**Brushless servo motor for machine-tool feed axes**

**Who needs it**
- Machine rebuilders and small machine builders, who buy from our dealers. They turn ball screws on horizontal axes, so no holding brake is needed.
- The motor must bolt on and plug in without changes to machine, cables or drive.

**Volume and cost**
- 5,000 a year.
- Works cost of 350 euros at most.

**Performance**
- 8 N m at stall, 6.7 N m at 2,000 rpm, 32 N m peak.
- Smooth creeping feed: cogging of 0.3 N m at most, peak to peak.
- Shaft load: 800 N across the middle of the shaft end, with 250 N along it either way.
- Bearing life of 10,000 h at that load and 2,000 rpm.

**Space and mass, without cable plugs**
- 370 mm at most behind the mounting face.
- From the shaft axis: 65 mm to each side and below, 120 mm above.
- 13 kg at most.

**Environment**
- Coolant mist and dust: IP64.
- 40 °C, still air, no fan.

**Must fit**
- Flange IEC 60072 FF130: 110 mm spigot, four 10 mm holes on a 130 mm circle.
- Shaft end 19 x 40 mm, 6 x 6 mm key, M6 end thread.
- Drive with a 600 V DC link and block-shaped currents. It supplies 15 V and expects three rotor-position signals 120 electrical degrees apart, a three-phase speed voltage of 40 V at 2,000 rpm, and PTC thermistors on its trip input.
- Existing cables, leaving sideways: six-pin power coupling M38 x 1.5, twelve-pin signal coupling M17 x 1.
- A closed M20 x 1.5 outlet at the rear for a second feedback cable.

**Service**
- Dealers can change connectors and feedback parts with hand tools, without disturbing the bearings.

**Design reasoning**

**Torque inside 370 mm**

The length limit and the 8 N m pull against each other, so I start with the magnets. Samarium-cobalt tiles 3 mm thick, facing about 1 mm of magnetic gap, give roughly 0.7 T. Ferrite gives half that at best and would need a stack twice as long. With my 120 mm stack the motor comes to 335 mm, so ferrite makes it 455 mm. Widening the body to the full 130 mm wins back only about 55 mm of that. Ferrite is out. Neodymium loses coercivity faster with heat, and the rotor must survive 32 N m when hot, so I accept the dearer magnet.

The stator has a 58 mm bore, 18 slots and six poles, with nine full-pitch coils of 62 turns. Nine tooth coils would have shorter heads, but with 54-degree tiles, staggered as below, they hold full voltage for only 57 of the 120 electrical degrees that each phase conducts. Full-pitch coils hold it for 117. Three coils in series make 186 turns. Per phase that is 2 x 186 x 0.7 T x 0.12 m x 0.028 m x 105 rad/s = 92 V per 1,000 rpm, or 183 V across two phases. At 2,000 rpm that takes 366 V of the 600 V. The torque constant would be 1.75 N m/A; I allow 5 % for stagger and friction, so stall needs about 4.8 A and the peak about 19 A.

Eighteen slots on six poles have a price: every pole meets a tooth at the same moment, every 20 degrees. I split the rotor into four packs, each turned 5 degrees from its neighbour. One punched sheet serves all four, because its bore has four notches and each pack takes the shaft keys in a different one. I estimate 0.15 N m of cogging, still to be tested.

The tiles are bonded between nibs on the 50 mm core, under a 0.4 mm glass bandage. That leaves 0.6 mm of free gap all round. At 3,200 rpm a tile of 18 g pulls outward with only 55 N.

**Carrying the shaft load**

The bearings sit 221 mm apart, and the 800 N acts 41 mm ahead of the front one. The front bearing therefore carries 800 x 262 / 221 = 950 N. Along the shaft it sees 250 N plus 85 N from the wave washer. A 6204, rated 12.7 kN, has an equivalent load of 1.1 kN and lasts about 12,000 h. The slimmer 6004 stays under 7,000 h, so the 6204 it is. It is fixed both ways by shoulders, a snap ring and a circlip. The 6203 at the rear floats against the washer, so heat can lengthen the shaft freely.

The C45 shaft is weakest in torsion beside the drive keyway. Taking only the 15.5 mm core there, less the 6 mm end thread, 32 N m gives 45 N/mm², well below the 200 N/mm² or so at which C45 yields in shear. The 800 N bends it most at the middle of the front bearing, where 800 x 41 N mm on 20 mm gives 42 N/mm². At the sharp-edged 19.2 mm snap-ring groove, 34 mm behind the load, it is 39 N/mm². A notch factor of 3 makes that 117 N/mm², under half of the 250 or so that C45 endures in rotating bending.

**The body**

A die-cast housing 203 mm long would need 3.5 mm of draft at one degree, all to be bored away again. I extrude it in 6063 instead. The profile brings four corner channels for tie studs and a groove for the stator key at no extra machining. The shields and the cover are another matter. The front one cut from plate would start as 114 x 114 x 55 mm, 1.9 kg of aluminium, most of it swarf. With the cost aim and 5,000 a year, die casting in A380 wins, with machining left to seats, joint faces, threads and a few holes.

The stack is 0.18 mm larger than its 104 mm seat and goes into the heated housing. Aluminium outgrows steel by about 0.12 mm at 125 °C, so some 0.06 mm of grip remains. If the grip failed, the 5 x 3 mm key would carry the peak torque alone at about 5 N/mm².

Four M4 studs pull both shields onto the housing. At 1.8 N m each gives about 2,250 N. With a friction of 0.1 at 54 mm radius the four hold 49 N m, above the 32 N m peak. The hot housing stretches them to an estimated 540 N/mm², too close to the 640 N/mm² at which class 8.8 yields, so they are class 10.9. The 108 mm registers have a transition fit, since they centre the rotor in the stator.

Against mist, each register has an O-ring squeezed by 20 %, and the shaft runs in a fluoroelastomer lip seal. Cover and connector box sit on 1 mm nitrile gaskets. Metal lands at the screws stop the squeeze at 0.8 mm and also carry the earth.

**Feedback away from the heat**

Hall latches could read the rotor magnets directly, but they would then sit among the coil heads. I put a separate six-pole ring behind the rear bearing, on a steel hub that also carries the tachogenerator magnet. Three latches 40 degrees apart give 120 electrical degrees. One die-cast carrier holds both the latches' board and the tachogenerator stator, so they are timed together. Slots would let it turn to suit each motor's voltage, but a dealer would then need an oscilloscope to time new parts. So three screws in round 4.5 mm holes fix its angle on the rear shield. At the works every board, spares included, is turned in its 3.6 mm screw holes until the latches agree with one master, and dealers get the carrier complete. The screws leave the carrier 0.25 mm of play, sideways too, and at the latches, 13.5 mm from the axis, that is up to 1.06 degrees. With the play at stator key, rear dowel, rotor keys and the magnets' nibs it adds up to 1.06 + 0.11 + 0.14 + 0.21 + 0.36 = 1.88 degrees at worst, or 5.6 electrical degrees. A phase then conducts up to 7 degrees beyond its full voltage, where one pack in four drops out. That costs 1/8 x 7/60, about 1.5 % of the torque. The hub's set screw is reached through a plug in the side of the rear shield.

**Wires, building and service**

Phase leads and signal harness rise through one window in the housing, to two coded headers under the connector lid. The receptacles are wired at the bench and simply plug in. Earth has its own screw on bare metal.

The wound stator goes into the hot housing first. The rotor, already in the front shield, follows from the front, then the rear shield. The studs pass in through the flange holes and screw into the rear shield. Hub, carrier and harness come next, then cover and connector box. A dealer who lifts the cover and takes out the side plug can remove all the feedback parts but the harness; lifting the lid frees its other end and the connectors. Neither touches the bearings.

**Check against the brief**

- Stall and rated torque: to be tested. The voltage suffices. At stall the hot copper, 145 m of 0.9 mm wire in two phases, loses about 4.8² x 5.8 ohm = 134 W. The sides, 0.15 m² at 10 W/m²K, would run almost 90 K above the air. The machine must take some heat through the flange. This is the design's tightest point. Before release the copper's temperature has to be worked out; above the thermistors' 150 °C, the stack must grow into the 35 mm of length left. In 40 °C air such sides reach 130 °C and burn a hand at a touch. So a hot-surface sign of aluminium foil is bonded to the top of the housing, in front of the connector box, and the manual allows the motor only behind the machine's covers or out of reach of hands.
- Peak torque: shaft, key and joints carry it. The drive key presses on its hub with 32,000 / 9.5 / (26 x 2.5) = 52 N/mm², and steel bears 100. The magnets' resistance to 19 A when hot is to be tested. The power header is rated 20 A, so there is no room for a higher peak.
- Cogging: to be tested, estimate 0.15 N m.
- Shaft load: met, 117 of 250 N/mm² at the groove. Bearing life: about 12,000 h against 10,000 h in fatigue, but the grease is not chosen yet, and its life in this heat is still to be calculated.
- Length: met, 335 mm.
- Room round the shaft: met, with 59 mm at the plate screws, 57 mm below and 103 mm above.
- Mass: met by estimate, 10.5 to 11.4 kg.
- IP64: to be tested, once the gaskets are changed to fluoroelastomer and the O-rings ordered in it. Nitrile is good for about 100 °C, and the housing may reach 130 °C.
- Flange, shaft end, couplings and rear outlet: met, with a 110 mm spigot, 10 mm holes on 130 mm, 19 x 40 mm with 6 x 6 mm key and M6, M38 x 1.5 and M17 x 1 facing sideways, and a plugged M20 x 1.5.
- Position signals: to be tested, since the latches' places are set but the latches are not yet chosen. Thermistors: met, one in the coil heads of each phase, in series. Speed voltage: to be tested.
- Service: met for the connectors, though the lid needs fresh sealant. To be tested for the feedback: its parts change with hand tools, and the fixed carrier leaves nothing to time. The play of 5.6 electrical degrees costs only about 1.5 % of the torque, but the hub's seat on its flat and the scatter of the latches add to it, so the whole timing error from motor to motor has to be measured.
- Cost: not costed. All parts and labour must be priced against the 350 euros before tools are ordered. The castings, the extrusion and the single rotor sheet serve it.

Some trade-offs remain. The studs end 24.5 mm behind the flange, in line with the mounting holes, so screws put in from behind must be short, such as M8 x 16. The tie nuts take only an open spanner. The board covers the shaft's rear end, so an encoder on the shaft would need another board. A later brake would need a longer front shield and a longer shaft, since only 21 mm are free between bearing hub and coil heads.

design.py (build123d, millimetres) builds the pieces and their assembly, and ends with product, the parts list, where each made piece names the folder of its shop programs. Its other words: bodies: what moves as one, the first standing still; joins: how the copies of a body hold; joints: a tree, each at 0 in the pose drawn; cables: drawn only; order: each copy with the way it comes from, and how far; show: about six seconds of the product at work; stands: false if it is held, hung or bolted down; mounted: what a wall, door or bench holds; part_of: the larger machine; in_place: wound, tied or threaded where it sits; yearly: how many are made in a year; spec: the ratings, loads, sizes and flows of such a product; drives: what moves each axis; tolerances: datums, sizes and fits that matter, by piece. Part 1 of 3:

FILE: design.py
"""Brushless AC servo motor: 8 N m, 2000 rpm, 600 V DC link, IP64, with tachogenerator and Hall position sensor.

Coaxial pieces are drawn along their own z, which points to the rear; their +y is up and their -x is the side with the rating plate.
Names that end in _X are distances behind the flange face.
"""
import math
from functools import cache

from build123d import *


# Body
BODY = 114
HALF = BODY / 2
BODY_FLAT = 42
BODY_CORNER_R = 19
PLATE_X, HOUSING_X, REAR_X, COVER_X, END_X = 37, 46, 249, 287, 335
HOUSING_L, REAR_L, COVER_L = REAR_X - HOUSING_X, COVER_X - REAR_X, END_X - COVER_X
TIE = 46.5
TIE_POINTS = [(TIE, TIE), (-TIE, TIE), (-TIE, -TIE), (TIE, -TIE)]
SEAM = 0.4

# Die castings
STOCK = 0.5
OUTER_DRAFT, SLIDE_DRAFT, PIN_DRAFT, INNER_DRAFT, POCKET_DRAFT = 0.8, 1.2, 1.2, 1.5, 3
BOSS_FROM = 40.5  # corner bosses

# Registers between shields and housing, each with an O-ring 105 x 1.5
REGISTER_D, REGISTER_PLAY, REGISTER_L = 108, 0.01, 6  # a transition fit, which centres the rotor in the stator
REGISTER_OVER, REGISTER_RUNOUT = 0.025, 0.03
ORING_BORE, ORING_CORD = 105, 1.5
ORING_GROOVE_D, ORING_GROOVE_W, ORING_AT = 105.6, 2, 3
ROOM_R = 51
LEAD_IN = 0.5
DOWEL_D, DOWEL_L, DOWEL_IN, DOWEL_AT = 3, 8, 4, (31.5, -50.3)
DOWEL_DRILL, DOWEL_TIGHT, DOWEL_FREE = 2.8, 2.98, 3.3

# Front shield; bolt circle and spigot have the sizes of IEC 60072 FF130
FLANGE, FLANGE_T, FLANGE_R, FLANGE_FLAT_R = 112, 8, 9, 61
BOLT_CIRCLE, BOLT_HOLE, BOLT_SINK_D = 130, 10, 10.6
SPIGOT_D, SPIGOT_H, SPIGOT_CHAMFER = 110, 3, 1
RING_GROOVE_R, RING_GROOVE_DEPTH = (45.5, 51.5), 6
BRIDGE_W, BRIDGE_H = 10, 1.5
DISH_R, DISH_DEPTH = 41.5, 9
HUB_R, HUB_X = 20, 2  # a coupling that is drawn against the shaft's shoulder clears the hub
RIBS, RIB_T, RIB_X, RIB_SWEEP = 16, 1.8, 2.8, 4.5
NECK_TAPER, NECK_CORNER_R, NECK_FILLET, NECK_RIB_T = 3.5, 8, 2, 3.5
WEB_X, RIM_WEB_X, BRIDGE_CORE_X, PLATE_RIM, PLATE_BOSS_FROM, PLATE_POCKET_DEPTH = 13, 9.5, 2, 2.2, 38.5, 5
FRONT_HUB_R, FRONT_HUB_END = 28, 32

# Bearings and what locates them
FRONT_BEARING, FRONT_BEARING_X = (20, 47, 14, 28.6), 14  # 6204: bore, outside, width, inner ring
REAR_BEARING, REAR_BEARING_X = (17, 40, 12, 24.4), 236  # 6203
SHIM_T = 0.2
CIRCLIP_T, CIRCLIP_GROOVE_D, CIRCLIP_GROOVE_W = 1.75, 49.5, 1.85  # DIN 472 47
SNAP_T, SNAP_GROOVE_D, SNAP_GROOVE_W = 1.2, 19.2, 1.3  # SW 20
SEAL_D, SEAL_W, SEAL_X, SEAL_PRESS, THROAT_D = 28, 6, 3, 0.2, 26  # DIN 3760 20 x 28 x 6
WAVE_T, WAVE_STRIP, WAVE_FREE = 2, 0.5, 3.2
CIRCLIP_X = FRONT_BEARING_X + FRONT_BEARING[2] + SHIM_T

# Stator
SHEET_T, SHEETS, STACK_X = 0.5, 240, 78
STACK_L = SHEET_T * SHEETS
STATOR_D, STATOR_BORE, STATOR_SHRINK = 104, 58, 0.18  # the aluminium housing takes 0.12 of the shrink away at 125 C
STATOR_KEY_W, STATOR_KEY_H, STATOR_KEY_R, STATOR_KEY_ANGLE, STATOR_KEY_LEAD = 5, 3, 50.3, 240, 5  # behind a tooth; its end finds the housing's groove before the stack enters
STATOR_KEY_GLUE, STATOR_KEY_PLAY = 0.05, 0.2
SLOTS, TOOTH_W, SLOT_MOUTH, SLOT_TOP, SLOT_BOTTOM, SLOT_R = 18, 4.6, 2.4, 30.2, 45, 3
STACKING_NOTCH_R = 1
LINER_T, LINER_OUT = 0.25, 3
WEDGE_T, WEDGE_BEND_R, WEDGE_LAP = 0.5, 0.4, 3.5
POLES, COIL_SPAN, TURNS = 6, 60, 62
LEG_BEND, HEAD_FROM, HEAD_TO, HEAD_T = 8, 10, 24, 5.8
INSULATOR_T, INSULATOR_TO = 0.5, 25
# Tongues of the phase insulation: radius and height of the tip, middle angle, slots covered
TONGUES = {"U": [(30.2, 4.7, 0, 2), (44.2, 4.4, 30, 1)], "V": [(45.9, 2, 0, 2), (30.3, 4, 30, 1)], "W": []}
THERMISTOR_D, THERMISTOR_L = 3, 9
HEAD_R = {"U": 34.1, "V": 40.5, "W": 46.9}
FIRST_COIL = {"U": 120, "V": 40, "W": 80}

# Rotor
CORE_D, CORE_BORE, CORE_PRESS = 50, 25, 0.04
CORE_HOLE_D, CORE_HOLE_R = 6.5, 19
MAGNET_T, MAGNET_ARC, TILES, TILE_L, GLUE_GAP = 3, 54, 4, 29.7, 0.04
PACK_SHEETS, PACK_L = SHEETS // TILES, STACK_L / TILES
TILE_SKEW = 360 / SLOTS / TILES  # the rows share out one slot pitch, which cancels the cogging
PACK_TURNS = [poles * 360 / POLES + (row - (TILES - 1) / 2) * TILE_SKEW for row, poles in enumerate((0, 3, 1, 4))]  # each pack takes the keys in another notch
NIB_W, NIB_H = 2.3, 0.8
CORE_KEY_L, CORE_KEY_X, CORE_NOTCH_W, CORE_NOTCH_R = 56, (STACK_X + PACK_L, STACK_X + STACK_L - PACK_L), 6.1, 15.3
BANDAGE_T = 0.4
DISC_D, DISC_BORE, DISC_T = 54, 24.98, 4

# Shaft; its end is DIN 748 19 k6 x 40 with a DIN 6885 key and a DIN 332 M6 centre
SHAFT_END_D, SHAFT_END_L, SHAFT_CHAMFER = 19, 40, 0.8
KEY_W, KEY_L, KEY_DEPTH, KEY_X = 6, 32, 3.5, -20.5
KEYWAY_W, KEYWAY_PLAY = 5.97, 0.2  # P9
END_THREAD, END_THREAD_L, END_DRILL_L, END_CONE_D = 6, 16, 21, 9.6
JOURNAL_PRESS = 0.01  # k5 and k6
SEAL_TRACK_D, SHOULDER_D, COLLAR_D, REAR_NECK_D, STUB_NECK_D, STUB_D = 19.95, 27, 31, 22, 16, 14
COLLAR_X, CORE_SEAT_END = 34, STACK_X + STACK_L + DISC_T + 3
STUB_PLAY, STUB_FLAT, STUB_FLAT_L = 0.03, 0.8, 8
STUB_X, SHAFT_REAR_X, REAR_CENTRE_D = 254, 278, 5

# Housing profile
EXTRUDED_BORE = 103
CHANNEL_FROM, CHANNEL_R, CHANNEL_WALL = 34.5, 55.8, 3.2
WINDOW_X, WINDOW = 226, (26, 30, 7)
EARTH_AT, EARTH_TAP = (194, 24.5), 7
EARTH_PAD_W, EARTH_PAD_L, EARTH_PAD_DEPTH = 10, 19, 0.3  # milled, and kept free of paint

# Rear shield
PLUG_X, PLUG_RECESS_D, PLUG_RECESS_DEPTH, PLUG_THREAD = 258.5, 16, 3, 10
REAR_WALL, REAR_WEB_T, REAR_HUB_R, REAR_HUB_L, REAR_THROAT_D = 3, 4, 24, 16, 30
REAR_RIBS, REAR_RIB_T, REAR_RIB_H = 6, 2.5, 5
POST_R, POST_D, POST_H, POST_ANGLES, POST_TAP = 39.5, 8.5, 20, (30, 150, 270), 10
PLUG_PAD_R, PLUG_PAD_W, PLUG_PAD_H = 48.5, 22, 20.5
GROMMET_R, GROMMET_SLOT, HARNESS_D = 42, (24, 9), 3.5  # the harness plug passes the slot
STUD_D, STUD_HOLE, STUD_X, WASHER_T = 4, 4.5, 32.5, 0.8
STUD_IN, STUD_THREAD_L, STUD_TAP, STUD_SINK_D, CORED_D, CORED_MEET = 9.5, 12, 11, 7, 2.5, 18
STUD_FOOT_L = STUD_IN - (STUD_SINK_D - STUD_D) / 2  # the rear thread's run-out seats in the funnel, and sets the stud's depth

# Cover; z = 0 is the rear shield's joint face
COVER_STEP = 0.2
COVER_CHAMFER, COVER_SCREW_D, COVER_SCREW_HOLE, COVER_TAP = 0.8, 5, 5.5, 14
COVER_WALL, COVER_END_T, LUG_AT, LUG_W, LUG_H, LUG_PLAY = 3.2, 2.5, 28, 2.5, 3, 0.2
RECESS_FROM, RECESS_DEPTH = 39, 5
CAP_X, CAP_D, CAP_H, CAP_THREAD, CAP_SEAT, CAP_SEAT_D = 316, 24, 4.5, 20, 56, 25
CAP_PAD_R, COVER_PIN_Z = 49.5, 22

# Flat gaskets; a metal land at each screw stops the squeeze at 20 %; lands and their seats are masked, and carry the earth
GASKET_T, GASKET_GAP, LAND_PLAY = 1, 0.8, 0.6
COVER_LAND_FROM, BOX_LAND_FROM = 44.4, 26.9

# Tachogenerator and position sensor
TACHO_X, TACHO_SHEETS = 272, 20
TACHO_L = TACHO_SHEETS * SHEET_T
TACHO_D, TACHO_BORE, TACHO_SLOTS, TACHO_TOOTH_W, TACHO_MOUTH = 62, 36, 9, 5, 2.5
TACHO_SLOT_R, TACHO_COIL_R, TACHO_COIL_T = (19.8, 27.2), (20.6, 25.3), 3.5
TACHO_TURN, TACHO_NOTCH_W, TACHO_NOTCH_R, TACHO_RIB_PLAY = 90, 3, 29.5, 0.2
LINING_T, LINING_PLAY, LINING_DRAFT, LINING_R, GUARD_W, GUARD_H = 0.8, 0.05, 0.5, (18.4, 27.7), 10, 3
TACHO_RING = (34, 28)
POSITION_RING, POSITION_T, POSITION_X = (32, 22), 3, 286
SENSOR_HUB_D, SENSOR_COLLAR_D, SENSOR_COLLAR_T, SET_SCREW_D = 25, 30, 2, 4
PILOT_D, PILOT_L, PILOT_PLAY, TACHO_PLAY = 68, 3, 0.3, 0.2
CARRIER_T, CARRIER_WALL, CARRIER_LEDGE_R, CARRIER_EAR_R, CARRIER_EAR_ARC, CARRIER_GATE_FLAT = 3, 2.5, 28, 46, 34, 0.5
CLAMP_HOLE = 4.5
BOARD_X, BOARD_T, BOARD_R = 291.5, 1.6, 41
BOARD_SCREW_R, BOARD_SCREW_D, BOARD_BOSS_D, BOARD_TAP, BOARD_ANGLES = 36.5, 3.6, 7, 7.5, (90, 210, 330)  # the holes let the board turn by half a degree while it is set
BOARD_NOTCH_R = 8.5
HALL_R, HALL_ANGLES = 13.5, (230, 270, 310)
SOCKET_AT, TACHO_PADS_AT = (0, 20), (0, -24)
CARRIER_X = REAR_X + POST_H

# Connector box; heights from its gasket face
BOX, BOX_X, BOX_R, BOX_DRAFT = 68, 212, 2.5, 1
LID_Z, LEDGE_Z, BARREL_Z, BARREL_R = 14, 27, 23, 22.5
LID_STEP_Y, LID_END_Y, LID_GAP = -5, -30.5, 0.3
BOX_SCREW, BOX_SCREW_HOLE, BOX_SINK_D, BOX_SCREW_SINK, BOX_TAP = 28, 3.4, 6, 2.5, 6.5
BOX_WALL, BOX_ROOF, BOX_BOSS_R, BARREL_BORE_R, SEAT_WALL_Y = 4.5, 3, 3.8, 19.7, -27
POWER_SEAT_Y, POWER_THREAD = -33, 32
SIGNAL_SEAT_X, SIGNAL_SEAT_END, SIGNAL_Y, SIGNAL_Z, SIGNAL_SCREW = -33.25, -4, -16.5, 12, 7.75
SIGNAL_HOLE, SIGNAL_TAP, SIGNAL_PAD_X, BUSH_L, BUSH_COLLAR_D, BUSH_COLLAR_T = 11, 3.6, -27.5, 7, 13, 1
BOX_Z, CAST_FOOT = BODY + GASKET_GAP, -GASKET_GAP - STOCK

# Receptacles
SHELL_D, SHELL_L, SHELL_BORE, INSERT_D, INSERT_FACE = 38, 18, 33, 27, 3.5
PINS, PIN_D, PIN_CIRCLE_R, PIN_TIP, PIN_TAIL = 6, 3, 8.5, 13.5, -12
SIGNAL_FLANGE, SIGNAL_FLANGE_T, ELBOW_AF, ELBOW_L, ELBOW_TURN = 21, 2, 17.5, 27.5, 17.5
ELBOW_NECK_D, ELBOW_NECK_L = 17, 2  # it swivels clear of the screw heads
SIGNAL_THREAD, SIGNAL_CAP_FROM, SIGNAL_CAP_TO, SIGNAL_CAP_D, SIGNAL_RIM_D = 17, 12, 30, 21, 22.5

# Coded plug pairs under the lid; each header is screwed to the housing
HEADER, HEADER_WALL, HEADER_MOUTH, HEADER_PLUG_H, HEADER_ENTRY = (23, 10, 9), 1, 4.5, 7, 2.5
HEADER_SCREW, HEADER_EAR_W, HEADER_EAR_T, HEADER_TAP = 14.5, 6, 2.5, 4.5
POWER_HEADER_AT, POWER_POLES = (218.5, 23.5), (3, 1, 7.62, 2.4)  # poles in a row, rows, pitch, wire entry
SIGNAL_HEADER_AT, SIGNAL_POLES = (204, 0), (6, 2, 3.5, 1.3)

# Rating plate, dot and hot-surface sign
RATING, RATING_T, RATING_CORNER_R, RATING_AT = (59, 20.5), 0.5, 0.5, (76.5, 30)
RATING_SCREW, RATING_HOLE, RATING_TAP = 26.25, 2.8, 5.5
DOT_D, DOT_T, DOT_AT = 17, 0.2, (24, -12.5)
SIGN, SIGN_T, SIGN_CORNER_R, SIGN_X = 50, 0.2, 3, 100

UP = (Align.CENTER, Align.CENTER, Align.MIN)
DOWN = (Align.CENTER, Align.CENTER, Align.MAX)
PITCH = {2: 0.4, 2.5: 0.45, 3: 0.5, 4: 0.7, 5: 0.8, 6: 1, 10: 1, 17: 1, 20: 1.5, 32: 1.5}


def polar(r, degrees):
    return r * math.cos(math.radians(degrees)), r * math.sin(math.radians(degrees))


def lean(length, degrees):
    return length * math.tan(math.radians(degrees))


def half_section(points, rounds=None):
    """A sketch to revolve about z, from (radius, z) corners; rounds maps a corner's index to its radius."""
    with BuildSketch(Plane.XZ) as sketch:
        Polygon(*points, align=None)
        for index, radius in (rounds or {}).items():
            fillet(sketch.vertices().sort_by_distance((*points[index], 0))[0], radius)
    return sketch.sketch


def to_axis(contour):
    """A turned contour, closed along the axis."""
    return half_section([(0, contour[0][1]), *contour, (0, contour[-1][1])])


def to_outside(contour):
    """The stock round a turned contour."""
    return half_section([(BODY, contour[0][1]), *contour, (BODY, contour[-1][1])])


def drafted(sketch, height, angle):
    """A sketch that lies square to z, extruded up or down, its sides leaning in by the draft angle."""
    up, prisms = (0, 0, math.copysign(1, height)), []
    for face in sketch.faces():
        with BuildPart() as prism:
            extrude(face, amount=abs(height), dir=up)
            sides = [f for f in prism.faces() if f.bounding_box().size.Z > abs(height) / 2]
            draft(sides, Plane(origin=face.center(), z_dir=up), angle)
        prisms += prism.solids()
    return prisms


def cored_pockets(sketch, depth, angle, radius=1):
    """The die steel that forms pockets: drafted, and rounded at the floor."""
    return [core.fillet(radius, core.edges().group_by(Axis.Z)[-1 if depth > 0 else 0]) for core in drafted(sketch, depth, angle)]


def body_outline(z=0, inset=0):
    """The square of the body, with a shallow arc across each corner."""
    with BuildSketch(Plane.XY.offset(z)) as sketch:
        with BuildLine():
            for turn in range(0, 360, 90):
                start, corner, end = (Vector(p).rotate(Axis.Z, turn) for p in ((HALF, -BODY_FLAT), (HALF, BODY_FLAT), (BODY_FLAT, HALF)))
                Line(start, corner)
                RadiusArc(corner, end, -BODY_CORNER_R)
        make_face()
        if inset:
            offset(amount=-inset, kind=Kind.INTERSECTION)
    return sketch.sketch


def corner_blocks(z, start, screw=TIE):
    """The four corners from start outward, each rounded about its screw."""
    with BuildSketch(Plane.XY.offset(z)) as sketch:
        with GridLocations(2 * start + 30, 2 * start + 30, 2, 2):
            RectangleRounded(30, 30, screw - start)
    return sketch.sketch


def shell_room(z, wall):
    """Plan of the room in rear shield and cover, between the corner bosses."""
    with BuildSketch(Plane.XY.offset(z)) as room:
        Rectangle(BODY - 2 * wall, BODY - 2 * wall)
        add(corner_blocks(0, BOSS_FROM), mode=Mode.SUBTRACT)
        fillet([v for v in room.vertices() if max(abs(v.X), abs(v.Y)) > HALF - wall - 0.1], 2.5)
    return room.sketch


def plate_pockets(z):
    """Cored pockets in the tie plate, between the corner bosses and ribs that take the dowel."""
    with BuildSketch(Plane.XY.offset(z)) as sketch:
        Rectangle(BODY - 2 * PLATE_RIM, BODY - 2 * PLATE_RIM)
        Circle(REGISTER_D / 2 + 1, mode=Mode.SUBTRACT)
        with GridLocations(2 * DOWEL_AT[0], 0, 2, 1):
            Rectangle(2 * DOWEL_D, BODY, mode=Mode.SUBTRACT)
        with GridLocations(0, 2 * DOWEL_AT[0], 1, 2):
            Rectangle(BODY, 2 * DOWEL_D, mode=Mode.SUBTRACT)
        with GridLocations(2 * PLATE_BOSS_FROM + 30, 2 * PLATE_BOSS_FROM + 30, 2, 2):
            Rectangle(30, 30, mode=Mode.SUBTRACT)
        fillet(sketch.vertices(), 1.3)
    return sketch.sketch


def register_contour(z, way):
    """A male register that stands on the face at z, with its lead-in."""
    r = (REGISTER_D - REGISTER_PLAY) / 2
    return [(r, z), (r, z + way * (REGISTER_L - LEAD_IN)), (r - LEAD_IN, z + way * REGISTER_L), (ROOM_R - 1, z + way * REGISTER_L)]


def register_bore(z, way):
    """A female register that is sunk into the face at z, with a lead-in for the O-ring."""
    r = REGISTER_D / 2
    return [(r + LEAD_IN, z), (r, z + way * 2 * LEAD_IN), (r, z + way * (REGISTER_L + LEAD_IN))]


def groove(r0, r1, z0, z1):
    return half_section([(r0, z0), (r1, z0), (r1, z1), (r0, z1)])


def oring_groove(z):
    return groove(ORING_GROOVE_D / 2, HALF, z - ORING_GROOVE_W / 2, z + ORING_GROOVE_W / 2)


def drill_depth(thread, tapped):
    """Depth at full diameter under a blind thread."""
    return tapped + 2 * PITCH[thread]


@cache
def tapped_hole(d, tapped):
    """A blind thread over its tap drill, to be sunk from a face."""
    core, depth = (d - PITCH[d]) / 2, drill_depth(d, tapped)
    with BuildPart() as hole:
        revolve(half_section([(0, 0), (d / 2, 0), (d / 2, -tapped), (core, -tapped), (core, -depth), (0, -depth - lean(core, 20))]), Axis.Z)
    return hole.part


def drilled_hole(d, depth):
    """A blind hole that ends in the drill's point."""
    with BuildPart() as hole:
        revolve(half_section([(0, 0), (d / 2, 0), (d / 2, -depth), (0, -depth - lean(d / 2, 30))]), Axis.Z)
    return hole.part


def cored_hole(d, start, meet, end, angle=PIN_DRAFT):
    """A hole formed by a tapered pin from each half of the die."""
    with BuildPart() as hole:
        revolve(to_axis([(d / 2 + lean(meet - start, angle), start), (d / 2, meet), (d / 2 + lean(end - meet, angle), end)]), Axis.Z)
    return hole.part


def face_at(origin, normal):
    return Plane(origin=origin, z_dir=normal)


# ---------------------------------------------------------------- shields, housing and cover

FRONT_FACE = [(SPIGOT_D / 2, 0), (SPIGOT_D / 2, SPIGOT_CHAMFER - SPIGOT_H), (SPIGOT_D / 2 - SPIGOT_CHAMFER, -SPIGOT_H), (DISH_R - 1, -SPIGOT_H)]
FRONT_SEAT = [(FRONT_BEARING[1] / 2 + LEAD_IN, FRONT_HUB_END), (FRONT_BEARING[1] / 2, FRONT_HUB_END - LEAD_IN), (FRONT_BEARING[1] / 2, FRONT_BEARING_X), (THROAT_D / 2, FRONT_BEARING_X), (THROAT_D / 2, SEAL_X)]
SEAL_SEAT = [(SEAL_D / 2 + LEAD_IN, HUB_X), (SEAL_D / 2, HUB_X + 2 * LEAD_IN), (SEAL_D / 2, SEAL_X + SEAL_W)]
FRONT_SHUT_Z = SEAL_X + SEAL_W + 1
BOLT_POINTS = [polar(BOLT_CIRCLE / 2, a) for a in range(45, 360, 90)]


@cache
def front_shield_casting():
    nose, tail, hub_end, seat_r = -SPIGOT_H - STOCK, HOUSING_X + REGISTER_L + STOCK, FRONT_HUB_END + STOCK, FRONT_BEARING[1] / 2 - STOCK
    with BuildPart() as casting:
        # Flange, its back drafted for the slides
        with BuildSketch(Plane.XY.offset(-STOCK)):
            RectangleRounded(FLANGE, FLANGE, FLANGE_R)
        extrude(amount=FLANGE_T + STOCK)
        revolve(half_section([(FLANGE_FLAT_R, FLANGE_T), (FLANGE, FLANGE_T - lean(FLANGE - FLANGE_FLAT_R, SLIDE_DRAFT)), (FLANGE, FLANGE_T)]), Axis.Z, mode=Mode.SUBTRACT)
        # Octagonal neck, coved into the tie plate
        with BuildSketch(Plane.XY.offset(FLANGE_T), mode=Mode.PRIVATE) as neck:
            RegularPolygon(FLANGE / 2, 8, major_radius=False, rotation=22.5)
            fillet(neck.vertices(), NECK_CORNER_R)
        extrude(neck.sketch, amount=-1)
        add(drafted(neck.sketch, PLATE_X - FLANGE_T + 1, NECK_TAPER))
        extrude(body_outline(PLATE_X), amount=HOUSING_X - SEAM - PLATE_X)
        add(drafted(body_outline(HOUSING_X - SEAM), SEAM + STOCK, 45))
        fillet(casting.faces().filter_by(Plane.XY).filter_by_position(Axis.Z, PLATE_X - 0.1, PLATE_X + 0.1)[0].inner_wires()[0].edges(), NECK_FILLET)
        add(cored_pockets(plate_pockets(HOUSING_X + STOCK), -PLATE_POCKET_DEPTH - STOCK, 4, 0.6), mode=Mode.SUBTRACT)
        for turn in range(0, 360, 90):
            with BuildSketch(Plane.XZ.rotated((0, 0, turn))):
                Polygon((ROOM_R, FLANGE_T), (FLANGE / 2, FLANGE_T), (HALF, PLATE_X), (ROOM_R, PLATE_X), align=None)
            extrude(amount=NECK_RIB_T / 2, both=True)
        # Spigot and register
        revolve(to_axis([(SPIGOT_D / 2 + STOCK - 0.1, nose), (SPIGOT_D / 2 + STOCK, -STOCK)]), Axis.Z)
        revolve(to_axis([(REGISTER_D / 2 + STOCK + 0.1, HOUSING_X + STOCK), (REGISTER_D / 2 + STOCK - 0.1, tail)]), Axis.Z)
        # Room behind the web, round the bearing hub
        revolve(half_section([
            (0, FRONT_SHUT_Z), (THROAT_D / 2 - STOCK - 0.1, FRONT_SHUT_Z), (THROAT_D / 2 - STOCK, WEB_X - 1), (seat_r - 3.1, WEB_X - 1), (seat_r - 3, FRONT_BEARING_X + STOCK),
            (seat_r - 0.3, FRONT_BEARING_X + STOCK), (seat_r + 0.2, hub_end), (FRONT_HUB_R, hub_end), (FRONT_HUB_R + 0.7, WEB_X),
            (DISH_R, WEB_X), (RING_GROOVE_R[0], RIM_WEB_X), (ROOM_R - lean(tail - RIM_WEB_X, INNER_DRAFT), RIM_WEB_X), (ROOM_R, tail), (0, tail)], {2: 0.6, 3: 0.6, 4: 0.6, 5: 0.6, 8: 2, 9: 2, 10: 2, 11: 1.5}), Axis.Z, mode=Mode.SUBTRACT)
        # Ribbed dish: pockets between the ribs, whose crests sweep up to the inner ring
        with BuildSketch(Plane.XY.offset(nose)) as pocket:
            Circle(DISH_R)
            Circle(HUB_R - 0.3, mode=Mode.SUBTRACT)
            apex = RIB_T / 2 / math.sin(math.pi / RIBS) - 1
            Polygon((apex, 0), (HALF, -lean(HALF - apex, 180 / RIBS)), (HALF, lean(HALF - apex, 180 / RIBS)), align=None, mode=Mode.INTERSECT)
            fillet(pocket.vertices(), 1.8)
        with BuildPart(mode=Mode.PRIVATE) as core:
            extrude(pocket.sketch, amount=DISH_DEPTH - nose, taper=POCKET_DRAFT)
            fillet(core.edges().group_by(Axis.Z)[-1], 0.8)
        with PolarLocations(0, RIBS):
            add(core.part, mode=Mode.SUBTRACT)
        revolve(half_section([
            (0, nose), (DISH_R + 0.2, nose), (DISH_R - 0.3, RIB_X), (HUB_R, RIB_X), (HUB_R - 0.1, HUB_X - STOCK), (SEAL_D / 2 - STOCK + 0.2, HUB_X - STOCK),
            (SEAL_D / 2 - STOCK - 0.1, SEAL_X + SEAL_W - STOCK), (THROAT_D / 2 - STOCK, SEAL_X + SEAL_W - STOCK), (THROAT_D / 2 - STOCK - 0.1, FRONT_SHUT_Z), (0, FRONT_SHUT_Z)],
            {2: RIB_SWEEP}), Axis.Z, mode=Mode.SUBTRACT)
        # Ring groove, crossed by a low bridge toward each corner
        inner, outer = RING_GROOVE_R
        slope = lean(RING_GROOVE_DEPTH - nose, POCKET_DRAFT)
        with BuildPart(mode=Mode.PRIVATE) as ring:
            revolve(half_section([(inner, nose), (outer, nose), (outer - slope, RING_GROOVE_DEPTH), (inner + slope, RING_GROOVE_DEPTH)], {2: 1, 3: 1}), Axis.Z)
            with BuildSketch(Plane.XY.offset(RING_GROOVE_DEPTH + 1)):
                with PolarLocations(outer, 4, 45):
                    Rectangle(20, BRIDGE_W + 1)
            extrude(amount=-(RING_GROOVE_DEPTH + 1 + BRIDGE_H), taper=POCKET_DRAFT, mode=Mode.SUBTRACT)
        add(ring.part, mode=Mode.SUBTRACT)
        # Each bridge is cored from behind; tie holes and flange holes are cored through
        with BuildSketch(Plane.XY.offset(WEB_X), mode=Mode.PRIVATE) as bridges:
            with PolarLocations(inner + 1.7, 4, 45):
                SlotOverall(BRIDGE_W - 3, 5, rotation=90)
        add(cored_pockets(bridges.sketch, BRIDGE_CORE_X - WEB_X, POCKET_DRAFT), mode=Mode.SUBTRACT)
        with Locations(*[(*p, PLATE_X) for p in TIE_POINTS]):
            Cone(STUD_HOLE / 2, STUD_HOLE / 2 + lean(tail - PLATE_X, POCKET_DRAFT), tail - PLATE_X, align=UP, mode=Mode.SUBTRACT)
        with Locations(*[(*p, -STOCK) for p in BOLT_POINTS]):
            Cone(BOLT_HOLE / 2 - 0.3, BOLT_HOLE / 2 - 0.3 - lean(FLANGE_T + STOCK, POCKET_DRAFT), FLANGE_T + STOCK, align=UP, mode=Mode.SUBTRACT)
    return casting.part


def make_front_shield():
    """Flange face, spigot and ribbed dish are masked when it is painted."""
    with BuildPart() as shield:
        add(front_shield_casting())
        revolve(to_outside([*FRONT_FACE, (DISH_R - 1, -SPIGOT_H - 1)]), Axis.Z, mode=Mode.SUBTRACT)
        revolve(to_axis([(HUB_R + 1, 0), (HUB_R + 1, HUB_X), *SEAL_SEAT]), Axis.Z, mode=Mode.SUBTRACT)
        revolve(to_outside([*register_contour(HOUSING_X, 1), (ROOM_R - 1, HOUSING_X + REGISTER_L + 1)]), Axis.Z, mode=Mode.SUBTRACT)
        revolve(oring_groove(HOUSING_X + ORING_AT), Axis.Z, mode=Mode.SUBTRACT)
        revolve(to_axis([(FRONT_HUB_R + 1, FRONT_HUB_END + 1), (FRONT_HUB_R + 1, FRONT_HUB_END), *FRONT_SEAT]), Axis.Z, mode=Mode.SUBTRACT)
        revolve(groove(0, CIRCLIP_GROOVE_D / 2, CIRCLIP_X + CIRCLIP_T - CIRCLIP_GROOVE_W, CIRCLIP_X + CIRCLIP_T), Axis.Z, mode=Mode.SUBTRACT)
        with Locations(*[face_at((*p, 0), (0, 0, -1)) for p in BOLT_POINTS]):
            CounterSinkHole(BOLT_HOLE / 2, BOLT_SINK_D / 2, FLANGE_T, 90)
        with Locations((*DOWEL_AT, HOUSING_X)):
            Hole(DOWEL_TIGHT / 2, DOWEL_DEPTH)
    return shield.part


def housing_section():
    """The extruded profile: four corner channels take the tie studs, and a groove the stator key."""
    with BuildSketch() as channels:
        add(body_outline(inset=CHANNEL_WALL))
        Circle(CHANNEL_R, mode=Mode.SUBTRACT)
        Rectangle(2 * CHANNEL_FROM, BODY, mode=Mode.SUBTRACT)
        Rectangle(BODY, 2 * CHANNEL_FROM, mode=Mode.SUBTRACT)
        fillet([v for v in channels.vertices() if min(abs(v.X), abs(v.Y)) < CHANNEL_FROM + 0.1], 2)
    with BuildSketch() as section:
        add(body_outline())
        Circle(EXTRUDED_BORE / 2, mode=Mode.SUBTRACT)
        add(channels.sketch, mode=Mode.SUBTRACT)
        with PolarLocations(STATOR_KEY_R + STATOR_KEY_H + STATOR_KEY_PLAY, 1, STATOR_KEY_ANGLE):
            RectangleRounded(2 * STATOR_KEY_H, STATOR_KEY_W + STATOR_KEY_PLAY, 0.4, align=(Align.MAX, Align.CENTER), mode=Mode.SUBTRACT)
    return section.sketch


STACK_END = STACK_X + STACK_L - HOUSING_X
STATOR_SEAT = [*register_bore(0, 1), (STATOR_D / 2 + LEAD_IN, REGISTER_L + LEAD_IN), (STATOR_D / 2, REGISTER_L + 3 * LEAD_IN), (STATOR_D / 2, STACK_END)]
BOX_HOLES = [(side * BOX_SCREW, HALF, BOX_X - HOUSING_X + end * BOX_SCREW) for side in (1, -1) for end in (1, -1)]
EARTH_HOLE = (EARTH_AT[1], HALF - EARTH_PAD_DEPTH, EARTH_AT[0] - HOUSING_X)
EARTH_PAD = (EARTH_AT[1] - (EARTH_PAD_L - EARTH_PAD_W) / 2, HALF, EARTH_AT[0] - HOUSING_X)
HEADER_SCREWS = [*[(POWER_HEADER_AT[0] + end * HEADER_SCREW, POWER_HEADER_AT[1]) for end in (-1, 1)], *[(SIGNAL_HEADER_AT[0], SIGNAL_HEADER_AT[1] + end * HEADER_SCREW) for end in (-1, 1)]]
HEADER_HOLES = [(y, HALF, x - HOUSING_X) for x, y in HEADER_SCREWS]
RATING_HOLES = [(-HALF, RATING_AT[1], RATING_AT[0] - HOUSING_X + end * RATING_SCREW) for end in (-1, 1)]
DOWEL_DEPTH = DOWEL_L - DOWEL_IN + 2


def make_housing():
    with BuildPart() as housing:
        extrude(housing_section(), amount=HOUSING_L)
        revolve(to_axis(STATOR_SEAT), Axis.Z, mode=Mode.SUBTRACT)
        revolve(to_axis(register_bore(HOUSING_L, -1)), Axis.Z, mode=Mode.SUBTRACT)
        with BuildSketch(Plane(origin=(0, HALF, WINDOW_X - HOUSING_X), x_dir=(0, 0, 1), z_dir=(0, 1, 0))):
            RectangleRounded(*WINDOW)
        extrude(amount=-HALF / 2, mode=Mode.SUBTRACT)
        chamfer(housing.faces().sort_by(Axis.Y)[-1].inner_wires()[0].edges(), LEAD_IN)
        with BuildSketch(Plane(origin=EARTH_PAD, x_dir=(1, 0, 0), z_dir=(0, 1, 0))):
            SlotOverall(EARTH_PAD_L, EARTH_PAD_W)
        extrude(amount=-EARTH_PAD_DEPTH, mode=Mode.SUBTRACT)
        with Locations(*[face_at(p, (0, 1, 0)) for p in HEADER_HOLES]):
            add(tapped_hole(2.5, HEADER_TAP), mode=Mode.SUBTRACT)
        with Locations(*[face_at(p, (0, 1, 0)) for p in BOX_HOLES]):
            add(tapped_hole(3, BOX_TAP), mode=Mode.SUBTRACT)
        with Locations(face_at(EARTH_HOLE, (0, 1, 0))):
            add(tapped_hole(4, EARTH_TAP), mode=Mode.SUBTRACT)
        with Locations(*[face_at(p, (-1, 0, 0)) for p in RATING_HOLES]):
            add(tapped_hole(2.5, RATING_TAP), mode=Mode.SUBTRACT)
        with Locations(face_at((*DOWEL_AT, 0), (0, 0, -1)), face_at((*DOWEL_AT, HOUSING_L), (0, 0, 1))):
            add(drilled_hole(DOWEL_FREE, DOWEL_DEPTH), mode=Mode.SUBTRACT)
    return housing.part


REAR_SHOULDER = REAR_BEARING_X + REAR_BEARING[2] + WAVE_T - REAR_X
REAR_SEAT = [(REAR_BEARING[1] / 2 + LEAD_IN, -REAR_HUB_L), (REAR_BEARING[1] / 2, LEAD_IN - REAR_HUB_L), (REAR_BEARING[1] / 2, REAR_SHOULDER)]
PILOT_SEAT = [(PILOT_D / 2 + LEAD_IN, POST_H), (PILOT_D / 2, POST_H - LEAD_IN), (PILOT_D / 2, POST_H - PILOT_L - 1)]
POST_TOP_R = POST_R + POST_D / 2 + 0.5


@cache
def rear_shield_casting():
    top, nose, seat_r = REAR_L + STOCK, -REGISTER_L - STOCK, REAR_BEARING[1] / 2 - STOCK
    with BuildPart() as casting:
        add(drafted(body_outline(top), -(top + STOCK), OUTER_DRAFT))
        revolve(to_axis([(REGISTER_D / 2 + STOCK - 0.1, nose), (REGISTER_D / 2 + STOCK + 0.1, -STOCK)]), Axis.Z)
        # Sensor room behind the web
        add(cored_pockets(shell_room(top, REAR_WALL), REAR_WEB_T - top, INNER_DRAFT), mode=Mode.SUBTRACT)
        pin = cored_hole(CORED_D, -STOCK, CORED_MEET, top)
        with Locations(*TIE_POINTS):
            add(pin, mode=Mode.SUBTRACT)
        # Bearing hub, and the pockets between its ribs
        revolve(half_section([(0, nose), (ROOM_R, nose), (ROOM_R - 0.1, -REAR_RIB_H), (0, -REAR_RIB_H)], {2: 0.6}), Axis.Z, mode=Mode.SUBTRACT)
        revolve(half_section([(0, -REAR_HUB_L - STOCK), (REAR_HUB_R, -REAR_HUB_L - STOCK), (REAR_HUB_R + 0.4, -REAR_RIB_H), (REAR_HUB_R + 2, -REAR_RIB_H), (0, 0)], {2: 0.6}), Axis.Z)
        with BuildSketch(Plane.XY.offset(-REAR_RIB_H), mode=Mode.PRIVATE) as pockets:
            Circle(ROOM_R - 0.8)
            Circle(REAR_HUB_R + 1.1, mode=Mode.SUBTRACT)
            with PolarLocations(ROOM_R, REAR_RIBS):
                Rectangle(2 * ROOM_R - REAR_HUB_R, REAR_RIB_T, mode=Mode.SUBTRACT)
            fillet(pockets.vertices(), 2.5)
        add(cored_pockets(pockets.sketch, REAR_RIB_H, POCKET_DRAFT + 1, 1.5), mode=Mode.SUBTRACT)
        revolve(half_section([
            (0, -REAR_HUB_L - STOCK), (seat_r + 0.2, -REAR_HUB_L - STOCK), (seat_r - 0.3, REAR_SHOULDER - STOCK), (REAR_THROAT_D / 2 + 0.2, REAR_SHOULDER - STOCK),
            (REAR_THROAT_D / 2, REAR_WEB_T), (0, REAR_WEB_T)], {2: 0.6}), Axis.Z, mode=Mode.SUBTRACT)
        # Posts for the sensor carrier, each with a fin for its pilot; pads for side plug and dowel; slot for the harness
        high = POST_H + STOCK - REAR_WEB_T + 1
        with BuildSketch(Plane.XY.offset(REAR_WEB_T - 1), mode=Mode.PRIVATE) as posts:
            with Locations(*[Rot(0, 0, a) * Pos(POST_R, 0) for a in POST_ANGLES]):
                Circle(POST_D / 2 + lean(high, PIN_DRAFT))
                Rectangle(POST_R - PILOT_D / 2 + 0.8, 4, align=(Align.MAX, Align.CENTER))
        add(drafted(posts.sketch, high, PIN_DRAFT))
        with BuildSketch(Plane.XY.offset(REAR_WEB_T - 1)):
            with Locations((-PLUG_PAD_R, 0)):
                RectangleRounded(7, PLUG_PAD_W, 1.5, align=(Align.MAX, Align.CENTER))
        extrude(amount=PLUG_PAD_H - REAR_WEB_T + 1, taper=INNER_DRAFT)
        with BuildSketch(Plane.XY.offset(REAR_WEB_T - 1)):
            with Locations(DOWEL_AT):
                Circle(DOWEL_D + 1.5)
        extrude(amount=5, taper=POCKET_DRAFT)
        with BuildSketch(Plane.XY.offset(-1)):
            with Locations((0, GROMMET_R)):
                SlotOverall(*(size + 2 * lean(REAR_WEB_T + 1, INNER_DRAFT) for size in GROMMET_SLOT))
        extrude(amount=REAR_WEB_T + 2, taper=INNER_DRAFT, mode=Mode.SUBTRACT)
    return casting.part


def make_rear_shield():
    with BuildPart() as shield:
        add(rear_shield_casting())
        split(bisect_by=Plane.XY.offset(REAR_L), keep=Keep.BOTTOM)
        revolve(to_outside([*register_contour(0, -1), (ROOM_R - 1, -REGISTER_L - 1)]), Axis.Z, mode=Mode.SUBTRACT)
        revolve(oring_groove(-ORING_AT), Axis.Z, mode=Mode.SUBTRACT)
        revolve(to_axis([(REAR_HUB_R + 1, -REAR_HUB_L - 1), (REAR_HUB_R + 1, -REAR_HUB_L), *REAR_SEAT]), Axis.Z, mode=Mode.SUBTRACT)
        revolve(to_axis([(POST_TOP_R, POST_H + 1), (POST_TOP_R, POST_H), *PILOT_SEAT]), Axis.Z, mode=Mode.SUBTRACT)
        # Each corner hole takes a tie stud from the front, through a funnel, and a cover screw from the rear
        with Locations(*[(*p, REAR_L) for p in TIE_POINTS]):
            add(tapped_hole(COVER_SCREW_D, COVER_TAP), mode=Mode.SUBTRACT)
        with Locations(*[face_at((*p, 0), (0, 0, -1)) for p in TIE_POINTS]):
            add(tapped_hole(STUD_D, STUD_TAP), mode=Mode.SUBTRACT)
            Cone(0, STUD_SINK_D / 2, STUD_SINK_D / 2, align=DOWN, mode=Mode.SUBTRACT)
        with Locations(*[(*polar(POST_R, a), POST_H) for a in POST_ANGLES]):
            add(tapped_hole(4, POST_TAP), mode=Mode.SUBTRACT)
        with Locations(face_at((*DOWEL_AT, 0), (0, 0, -1))):
            Hole(DOWEL_TIGHT / 2, REAR_WEB_T + 1)
        with Locations(face_at((-HALF, 0, PLUG_X - REAR_X), (-1, 0, 0))):
            CounterBoreHole(PLUG_THREAD / 2, PLUG_RECESS_D / 2, PLUG_RECESS_DEPTH, HALF - PLUG_PAD_R + 2)
    return shield.part


def lugs(z):
    """Two ribs on each wall of the cover end in lugs that find the rear shield's mouth."""
    with BuildSketch(Plane.XY.offset(z)) as sketch:
        with PolarLocations(HALF - REAR_WALL - LUG_PLAY, 4):
            with GridLocations(0, 2 * LUG_AT, 1, 2):
                Rectangle(LUG_W + 1.5, LUG_W, align=(Align.MAX, Align.CENTER))
        fillet([v for v in sketch.vertices() if max(abs(v.X), abs(v.Y)) < HALF - REAR_WALL - 1], 0.8)
    return sketch.sketch


@cache
def cover_casting():
    ceiling, seat = COVER_L - COVER_END_T, COVER_L - RECESS_DEPTH
    with BuildPart() as casting:
        add(drafted(body_outline(GASKET_GAP, COVER_STEP), COVER_L - COVER_CHAMFER - GASKET_GAP, OUTER_DRAFT))
        add(drafted(casting.faces().sort_by(Axis.Z)[-1], COVER_CHAMFER, 45))
        with BuildSketch():
            add(body_outline(inset=COVER_STEP))
            add(corner_blocks(0, COVER_LAND_FROM), mode=Mode.INTERSECT)
        extrude(amount=GASKET_GAP, dir=(0, 0, 1))
        with BuildPart(mode=Mode.PRIVATE) as room:
            with BuildSketch(Plane.XY.offset(GASKET_GAP), mode=Mode.PRIVATE) as plan:
                add(shell_room(0, COVER_STEP + COVER_WALL))
                add(lugs(0), mode=Mode.SUBTRACT)
                fillet([v for v in plan.vertices() if abs(min(abs(v.X), abs(v.Y)) - LUG_AT) < LUG_W and max(abs(v.X), abs(v.Y)) > HALF - REAR_WALL - 1], 2.4)
            add(cored_pockets(plan.sketch, ceiling - GASKET_GAP, INNER_DRAFT))
            add(drafted(corner_blocks(ceiling, RECESS_FROM - COVER_END_T), -RECESS_DEPTH, POCKET_DRAFT), mode=Mode.SUBTRACT)
        add(room.part, mode=Mode.SUBTRACT)
        # A recess at each corner hides the screw head
        add(cored_pockets(corner_blocks(COVER_L, RECESS_FROM), -RECESS_DEPTH, POCKET_DRAFT), mode=Mode.SUBTRACT)
        pin = cored_hole(COVER_SCREW_HOLE, 0, COVER_PIN_Z, seat)
        with Locations(*TIE_POINTS):
            add(pin, mode=Mode.SUBTRACT)
        add(drafted(lugs(GASKET_GAP), -GASKET_GAP - LUG_H, POCKET_DRAFT))
        # Pad for the encoder outlet
        with BuildSketch(Plane.XY.offset(ceiling + 1)):
            with Locations((0, CAP_PAD_R - 0.7)):
                RectangleRounded(CAP_D + 4, 6.5, 1.5, align=(Align.CENTER, Align.MIN))
        extrude(amount=CAP_X - COVER_X - CAP_D / 2 - 2 - ceiling, taper=INNER_DRAFT)
    return casting.part


def make_cover():
    with BuildPart() as cover:
        add(cover_casting())
        with Locations(face_at((0, HALF, CAP_X - COVER_X), (0, 1, 0))):
            CounterBoreHole(CAP_THREAD / 2, CAP_SEAT_D / 2, HALF - CAP_SEAT, HALF - CAP_PAD_R + 3)
    return cover.part


def make_cover_gasket():
    with BuildPart() as gasket:
        with BuildSketch():
            add(body_outline())
            add(shell_room(0, REAR_WALL + LUG_PLAY / 2), mode=Mode.SUBTRACT)
            add(corner_blocks(0, COVER_LAND_FROM - LAND_PLAY), mode=Mode.SUBTRACT)
        extrude(amount=GASKET_T)
    return gasket.part


STUD_L = REAR_X + STUD_IN - STUD_X


def make_tie_stud():
    """Class 10.9, tightened to 1.8 N m; the hot housing stretches it to 540 N/mm2."""
    with BuildPart() as stud:
        Cylinder(STUD_D / 2, STUD_L, align=UP)
        chamfer(stud.edges().filter_by(GeomType.CIRCLE), LEAD_IN)
    return stud.part


# ---------------------------------------------------------------- stator


def slot_half_width(r, inset):
    half_angle = math.pi / SLOTS
    return (r * math.sin(half_angle) - TOOTH_W / 2 - inset) / math.cos(half_angle)


def slot_corners(start, end, inset):
    return [(r, side * slot_half_width(r, inset)) for r, side in ((start, -1), (end, -1), (end, 1), (start, 1))]


def slot_outline(start, inset=0.0, z=0.0, turn=0.0):
    """A slot between parallel teeth, from the radius start outward."""
    with BuildSketch(Plane.XY.offset(z).rotated((0, 0, turn))) as sketch:
        Polygon(*slot_corners(start, SLOT_BOTTOM - inset, inset), align=None)
        fillet(sketch.vertices().group_by(Axis.X)[-1], SLOT_R - inset)
    return sketch.sketch


def wedge_outline(inset):
    """The room at a slot's mouth that the wedge's outer face (inset 0) or inner face bounds."""
    with BuildSketch() as sketch:
        Polygon(*slot_corners(SLOT_TOP + inset, SLOT_TOP + WEDGE_LAP, LINER_T + inset), align=None)
        fillet(sketch.vertices().group_by(Axis.X)[0], WEDGE_BEND_R + WEDGE_T - inset)
    return sketch.sketch


def stator_keyway():
    with BuildSketch() as keyway:
        with PolarLocations(STATOR_KEY_R, 1, STATOR_KEY_ANGLE):
            RectangleRounded(STATOR_KEY_H, STATOR_KEY_W + STATOR_KEY_GLUE, 0.25, align=(Align.MIN, Align.CENTER))
    return keyway.sketch


def make_stator_sheet():
    with BuildPart() as sheet:
        with BuildSketch():
            Circle((STATOR_D + STATOR_SHRINK) / 2)
            Circle(STATOR_BORE / 2, mode=Mode.SUBTRACT)
            with PolarLocations(0, SLOTS, 180 / SLOTS):
                add(slot_outline(SLOT_TOP), mode=Mode.SUBTRACT)
            with PolarLocations(STATOR_BORE / 2, SLOTS, 180 / SLOTS):
                Rectangle(4, SLOT_MOUTH, mode=Mode.SUBTRACT)
            with PolarLocations(STATOR_D / 2, 3, STATOR_KEY_ANGLE + 60):
                Circle(STACKING_NOTCH_R, mode=Mode.SUBTRACT)
            add(stator_keyway(), mode=Mode.SUBTRACT)
        extrude(amount=SHEET_T)
    return sheet.part


def make_stator_key():
    with BuildPart() as key:
        Box(STATOR_KEY_H, STATOR_KEY_W, STACK_L, align=(Align.MIN, Align.CENTER, Align.MIN))
        chamfer(key.edges().group_by(Axis.Z)[-1], 2 * LEAD_IN)
        chamfer(key.edges().filter_by(Axis.Z), 0.25)
    return key.part


COIL_TOP, LINER_L = SLOT_TOP + WEDGE_T, STACK_L + 2 * LINER_OUT


def make_slot_liner():
    with BuildPart() as liner:
        extrude(slot_outline(SLOT_TOP, z=-LINER_OUT), amount=LINER_L)
        extrude(slot_outline(SLOT_TOP - 1, LINER_T, -LINER_OUT), amount=LINER_L, mode=Mode.SUBTRACT)
    return liner.part


def make_slot_wedge():
    """A U-shaped closure, whose legs lap the liner from inside; x = 0 is the motor's axis."""
    with BuildPart() as wedge:
        with BuildSketch():
            add(wedge_outline(0))
            add(wedge_outline(WEDGE_T), mode=Mode.SUBTRACT)
        extrude(amount=LINER_L)
    return wedge.part


def make_coil(phase):
    """A full-pitch coil; the heads of each phase lie in a layer of their own. z = 0 is the middle of the stack."""
    r, end = HEAD_R[phase], STACK_L / 2
    reach = COIL_SPAN / 2 + math.degrees(4.6 / r)
    with BuildPart() as head:
        with BuildSketch(Plane.XZ.rotated((0, 0, -reach))):
            with Locations((r, end + (HEAD_FROM + HEAD_TO) / 2)):
                Rectangle(HEAD_T, HEAD_TO - HEAD_FROM)
        revolve(axis=Axis.Z, revolution_arc=2 * reach)
        fillet(head.edges().group_by(Axis.Z)[-1].filter_by(GeomType.LINE), 9)
        fillet([e for e in head.edges() if e.center().Z > end + HEAD_FROM + 0.1 and abs(e.length - HEAD_T) > 0.01], 1.5)
    with BuildPart() as coil:
        add(head.part)
        for turn in (COIL_SPAN / 2, -COIL_SPAN / 2):
            with BuildSketch(Plane.XY.rotated((0, 0, turn))):
                add(slot_outline(SLOT_TOP + WEDGE_LAP, LINER_T))
                add(wedge_outline(WEDGE_T))
            extrude(amount=end + LINER_OUT + 0.5)
            with BuildSketch(Plane.XY.offset(end + LEG_BEND).rotated((0, 0, turn))) as neck:
                with Locations((r - 0.15, 0)):
                    Rectangle(HEAD_T - 1, 7.6)
                fillet(neck.vertices().group_by(Axis.X)[-1], 2)
            extrude(amount=HEAD_FROM - LEG_BEND)
            loft([slot_outline(COIL_TOP, LINER_T, end + LINER_OUT + 0.5, turn).face(), neck.sketch.face()], ruled=True)
        mirror(about=Plane.XY)
        # The wires of the rear head part round a thermistor; all three coils of a phase are drawn with its bed
        with Locations((r, 0, end + HEAD_TO)):
            Hole((THERMISTOR_D + GLUE_GAP) / 2, THERMISTOR_L)
    return coil.part


def make_head_insulator(phase):
    """It lies round the heads of one phase, and keeps them from the next phase or from the housing.

    Its tongues reach down to the liners: inward over the legs of the outer phases, outward over those of the inner ones. z = 0 is the end of the stack.
    """
    r = HEAD_R[phase] + (HEAD_T + INSULATOR_T) / 2
    root = Vector(r, LEG_BEND + 0.3)
    with BuildPart() as strip:
        revolve(groove(r - INSULATOR_T / 2, r + INSULATOR_T / 2, LEG_BEND, INSULATOR_TO), Axis.Z)
        for tip_r, tip_z, middle, slots in TONGUES[phase]:
            run, arc = Vector(tip_r, tip_z) - root, slots * 360 / SLOTS - 1
            with BuildPart(mode=Mode.PRIVATE) as tongue:
                with BuildSketch(Plane.XZ.rotated((0, 0, -arc / 2))):
                    with Locations(root + run / 2):
                        Rectangle(run.length, INSULATOR_T, rotation=math.degrees(math.atan2(run.Y, run.X)))
                revolve(axis=Axis.Z, revolution_arc=arc)
            with PolarLocations(0, POLES, middle):
                add(tongue.part)
    return strip.part


def make_thermistor():
    with BuildPart() as bead:
        Cylinder(THERMISTOR_D / 2, THERMISTOR_L, align=DOWN)
        fillet(bead.edges().group_by(Axis.Z)[0], 1)
    return bead.part


# ---------------------------------------------------------------- rotor


def lead_in_r(d, other):
    """The radius at which a land's lead-in starts, beside a land of the other diameter; a low step is all lead-in."""
    if not other:
        return d / 2 - SHAFT_CHAMFER
    if d - other > 3 * LEAD_IN:
        return d / 2 - LEAD_IN
    return other / 2 if d - other > LEAD_IN else d / 2


def steps(*lands):
    """A turned contour from (diameter, from, to) lands."""
    points = []
    for k, (d, z0, z1) in enumerate(lands):
        r, (r0, r1) = d / 2, (lead_in_r(d, lands[n][0] if 0 <= n < len(lands) else 0) for n in (k - 1, k + 1))
        points += [(r0, z0), (r, z0 + (r - r0)), (r, z1 - (r - r1)), (r1, z1)]
    return list(dict.fromkeys(points))


SNAP_X = FRONT_BEARING_X - SNAP_GROOVE_W

SHAFT_LANDS = [
    (SHAFT_END_D + JOURNAL_PRESS, -SHAFT_END_L, 0),
    (SEAL_TRACK_D, 0, SNAP_X),
    (FRONT_BEARING[0] + JOURNAL_PRESS, SNAP_X, FRONT_BEARING_X + FRONT_BEARING[2]),
    (SHOULDER_D, FRONT_BEARING_X + FRONT_BEARING[2], COLLAR_X),
    (COLLAR_D, COLLAR_X, STACK_X - DISC_T),
    (CORE_BORE + CORE_PRESS, STACK_X - DISC_T, CORE_SEAT_END),
    (REAR_NECK_D, CORE_SEAT_END, REAR_BEARING_X),
    (REAR_BEARING[0] + JOURNAL_PRESS, REAR_BEARING_X, REAR_BEARING_X + REAR_BEARING[2] + 1),
    (STUB_NECK_D, REAR_BEARING_X + REAR_BEARING[2] + 1, STUB_X),
    (STUB_D - STUB_PLAY, STUB_X, SHAFT_REAR_X),
]
KEYWAYS = [((0, SHAFT_END_D / 2, KEY_X), KEY_L + KEYWAY_PLAY), *[((0, CORE_BORE / 2, x), CORE_KEY_L + KEYWAY_PLAY) for x in CORE_KEY_X]]


def make_shaft():
    with BuildPart() as shaft:
        revolve(to_axis(steps(*SHAFT_LANDS)), Axis.Z)
        revolve(groove(SNAP_GROOVE_D / 2, COLLAR_D, SNAP_X, FRONT_BEARING_X), Axis.Z, mode=Mode.SUBTRACT)
        for middle, length in KEYWAYS:
            with BuildSketch(Plane(origin=middle, x_dir=(0, 0, 1), z_dir=(0, 1, 0))):
                SlotOverall(length, KEYWAY_W)
            extrude(amount=KEY_DEPTH, both=True, mode=Mode.SUBTRACT)
        with Locations((-(STUB_D - STUB_FLAT), 0, PLUG_X)):
            Box(STUB_D, STUB_D, STUB_FLAT_L, mode=Mode.SUBTRACT)
        core, tip = (END_THREAD - PITCH[END_THREAD]) / 2, -SHAFT_END_L
        cone = (END_CONE_D - END_THREAD) / 2 / math.tan(math.radians(30))
        revolve(half_section([(0, tip), (END_CONE_D / 2, tip), (END_THREAD / 2, tip + cone), (END_THREAD / 2, tip + END_THREAD_L), (core, tip + END_THREAD_L),
                              (core, tip + END_DRILL_L), (0, tip + END_DRILL_L + lean(core, 20))]), Axis.Z, mode=Mode.SUBTRACT)
        revolve(half_section([(0, SHAFT_REAR_X), (REAR_CENTRE_D / 2, SHAFT_REAR_X), (0, SHAFT_REAR_X - lean(REAR_CENTRE_D / 2, 60))]), Axis.Z, mode=Mode.SUBTRACT)
    return shaft.part


def make_key(length):
    with BuildPart() as key:
        with BuildSketch():
            SlotOverall(length, KEY_W)
        extrude(amount=KEY_W)
        chamfer(key.edges().group_by(Axis.Z)[0] + key.edges().group_by(Axis.Z)[-1], 0.3)
    return key.part


def make_rotor_sheet():
    """Nibs on the rim place the magnets; the four notches in the bore give the four packs their skew."""
    with BuildPart() as sheet:
        with BuildSketch():
            Circle(CORE_D / 2)
            with PolarLocations(CORE_D / 2, POLES, 180 / POLES):
                RectangleRounded(2 * NIB_H, NIB_W, 0.3)
            Circle(CORE_BORE / 2, mode=Mode.SUBTRACT)
            with Locations(*[Rot(0, 0, -turn) for turn in PACK_TURNS]):
                RectangleRounded(CORE_NOTCH_W, CORE_NOTCH_R, 0.3, align=(Align.CENTER, Align.MIN), mode=Mode.SUBTRACT)
            with PolarLocations(CORE_HOLE_R, POLES):
                Circle(CORE_HOLE_D / 2, mode=Mode.SUBTRACT)
        extrude(amount=SHEET_T)
    return sheet.part


def make_balancing_disc():
    with BuildPart() as disc:
        Cylinder(DISC_D / 2, DISC_T, align=UP)
        Hole(DISC_BORE / 2)
        chamfer(disc.edges().filter_by(GeomType.CIRCLE), LEAD_IN)
    return disc.part


def make_magnet():
    with BuildPart() as tile:
        with BuildSketch(Plane.XZ.rotated((0, 0, -MAGNET_ARC / 2))):
            with Locations(((CORE_D + GLUE_GAP) / 2, 0)):
                Rectangle(MAGNET_T - GLUE_GAP / 2, TILE_L, align=Align.MIN)
        revolve(axis=Axis.Z, revolution_arc=MAGNET_ARC)
    return tile.part


def make_ring(outside, bore, length, edge=0.0):
    """A plain ring that stands on z = 0: bearing rings, washers, magnets, the bandage."""
    with BuildPart() as ring:
        Cylinder(outside / 2, length, align=UP)
        Hole(bore / 2)
        if edge:
            chamfer(ring.edges().filter_by(GeomType.CIRCLE), edge)
    return ring.part


# ---------------------------------------------------------------- tachogenerator and position sensor

SENSOR_HUB = [
    (SENSOR_HUB_D / 2 - LEAD_IN, 0), (SENSOR_HUB_D / 2, LEAD_IN), (SENSOR_HUB_D / 2, TACHO_X - STUB_X - SENSOR_COLLAR_T),
    (SENSOR_COLLAR_D / 2, TACHO_X - STUB_X - SENSOR_COLLAR_T), (SENSOR_COLLAR_D / 2, TACHO_X - STUB_X),
    ((TACHO_RING[1] - GLUE_GAP) / 2, TACHO_X - STUB_X), ((TACHO_RING[1] - GLUE_GAP) / 2, POSITION_X - STUB_X - LEAD_IN), ((TACHO_RING[1] - GLUE_GAP) / 2 - LEAD_IN, POSITION_X - STUB_X),
    ((POSITION_RING[1] - GLUE_GAP) / 2, POSITION_X - STUB_X), ((POSITION_RING[1] - GLUE_GAP) / 2, POSITION_X + POSITION_T - STUB_X - LEAD_IN),
    ((POSITION_RING[1] - GLUE_GAP) / 2 - LEAD_IN, POSITION_X + POSITION_T - STUB_X)]


def make_sensor_hub():
    with BuildPart() as hub:
        revolve(to_axis(SENSOR_HUB), Axis.Z)
        with Locations(face_at((0, 0, 0), (0, 0, -1))):
            CounterSinkHole(STUB_D / 2, STUB_D / 2 + 0.3, counter_sink_angle=90)
        with BuildSketch(face_at((0, 0, PLUG_X - STUB_X), (-1, 0, 0))):
            Circle(SET_SCREW_D / 2)
        extrude(amount=SENSOR_HUB_D, mode=Mode.SUBTRACT)
    return hub.part


def tacho_slots(inset=0.0, mouths=True):
    with BuildSketch() as slots:
        Circle(TACHO_SLOT_R[1] - inset)
        RegularPolygon(TACHO_SLOT_R[0] + inset, TACHO_SLOTS, major_radius=False, rotation=180 / TACHO_SLOTS, mode=Mode.SUBTRACT)
        with PolarLocations(TACHO_D / 2, TACHO_SLOTS):
            Rectangle(TACHO_D / 2, TACHO_TOOTH_W + 2 * inset, mode=Mode.SUBTRACT)
        if mouths:
            with PolarLocations(TACHO_SLOT_R[0], TACHO_SLOTS, 180 / TACHO_SLOTS):
                Rectangle(6, TACHO_MOUTH)
    return slots.sketch
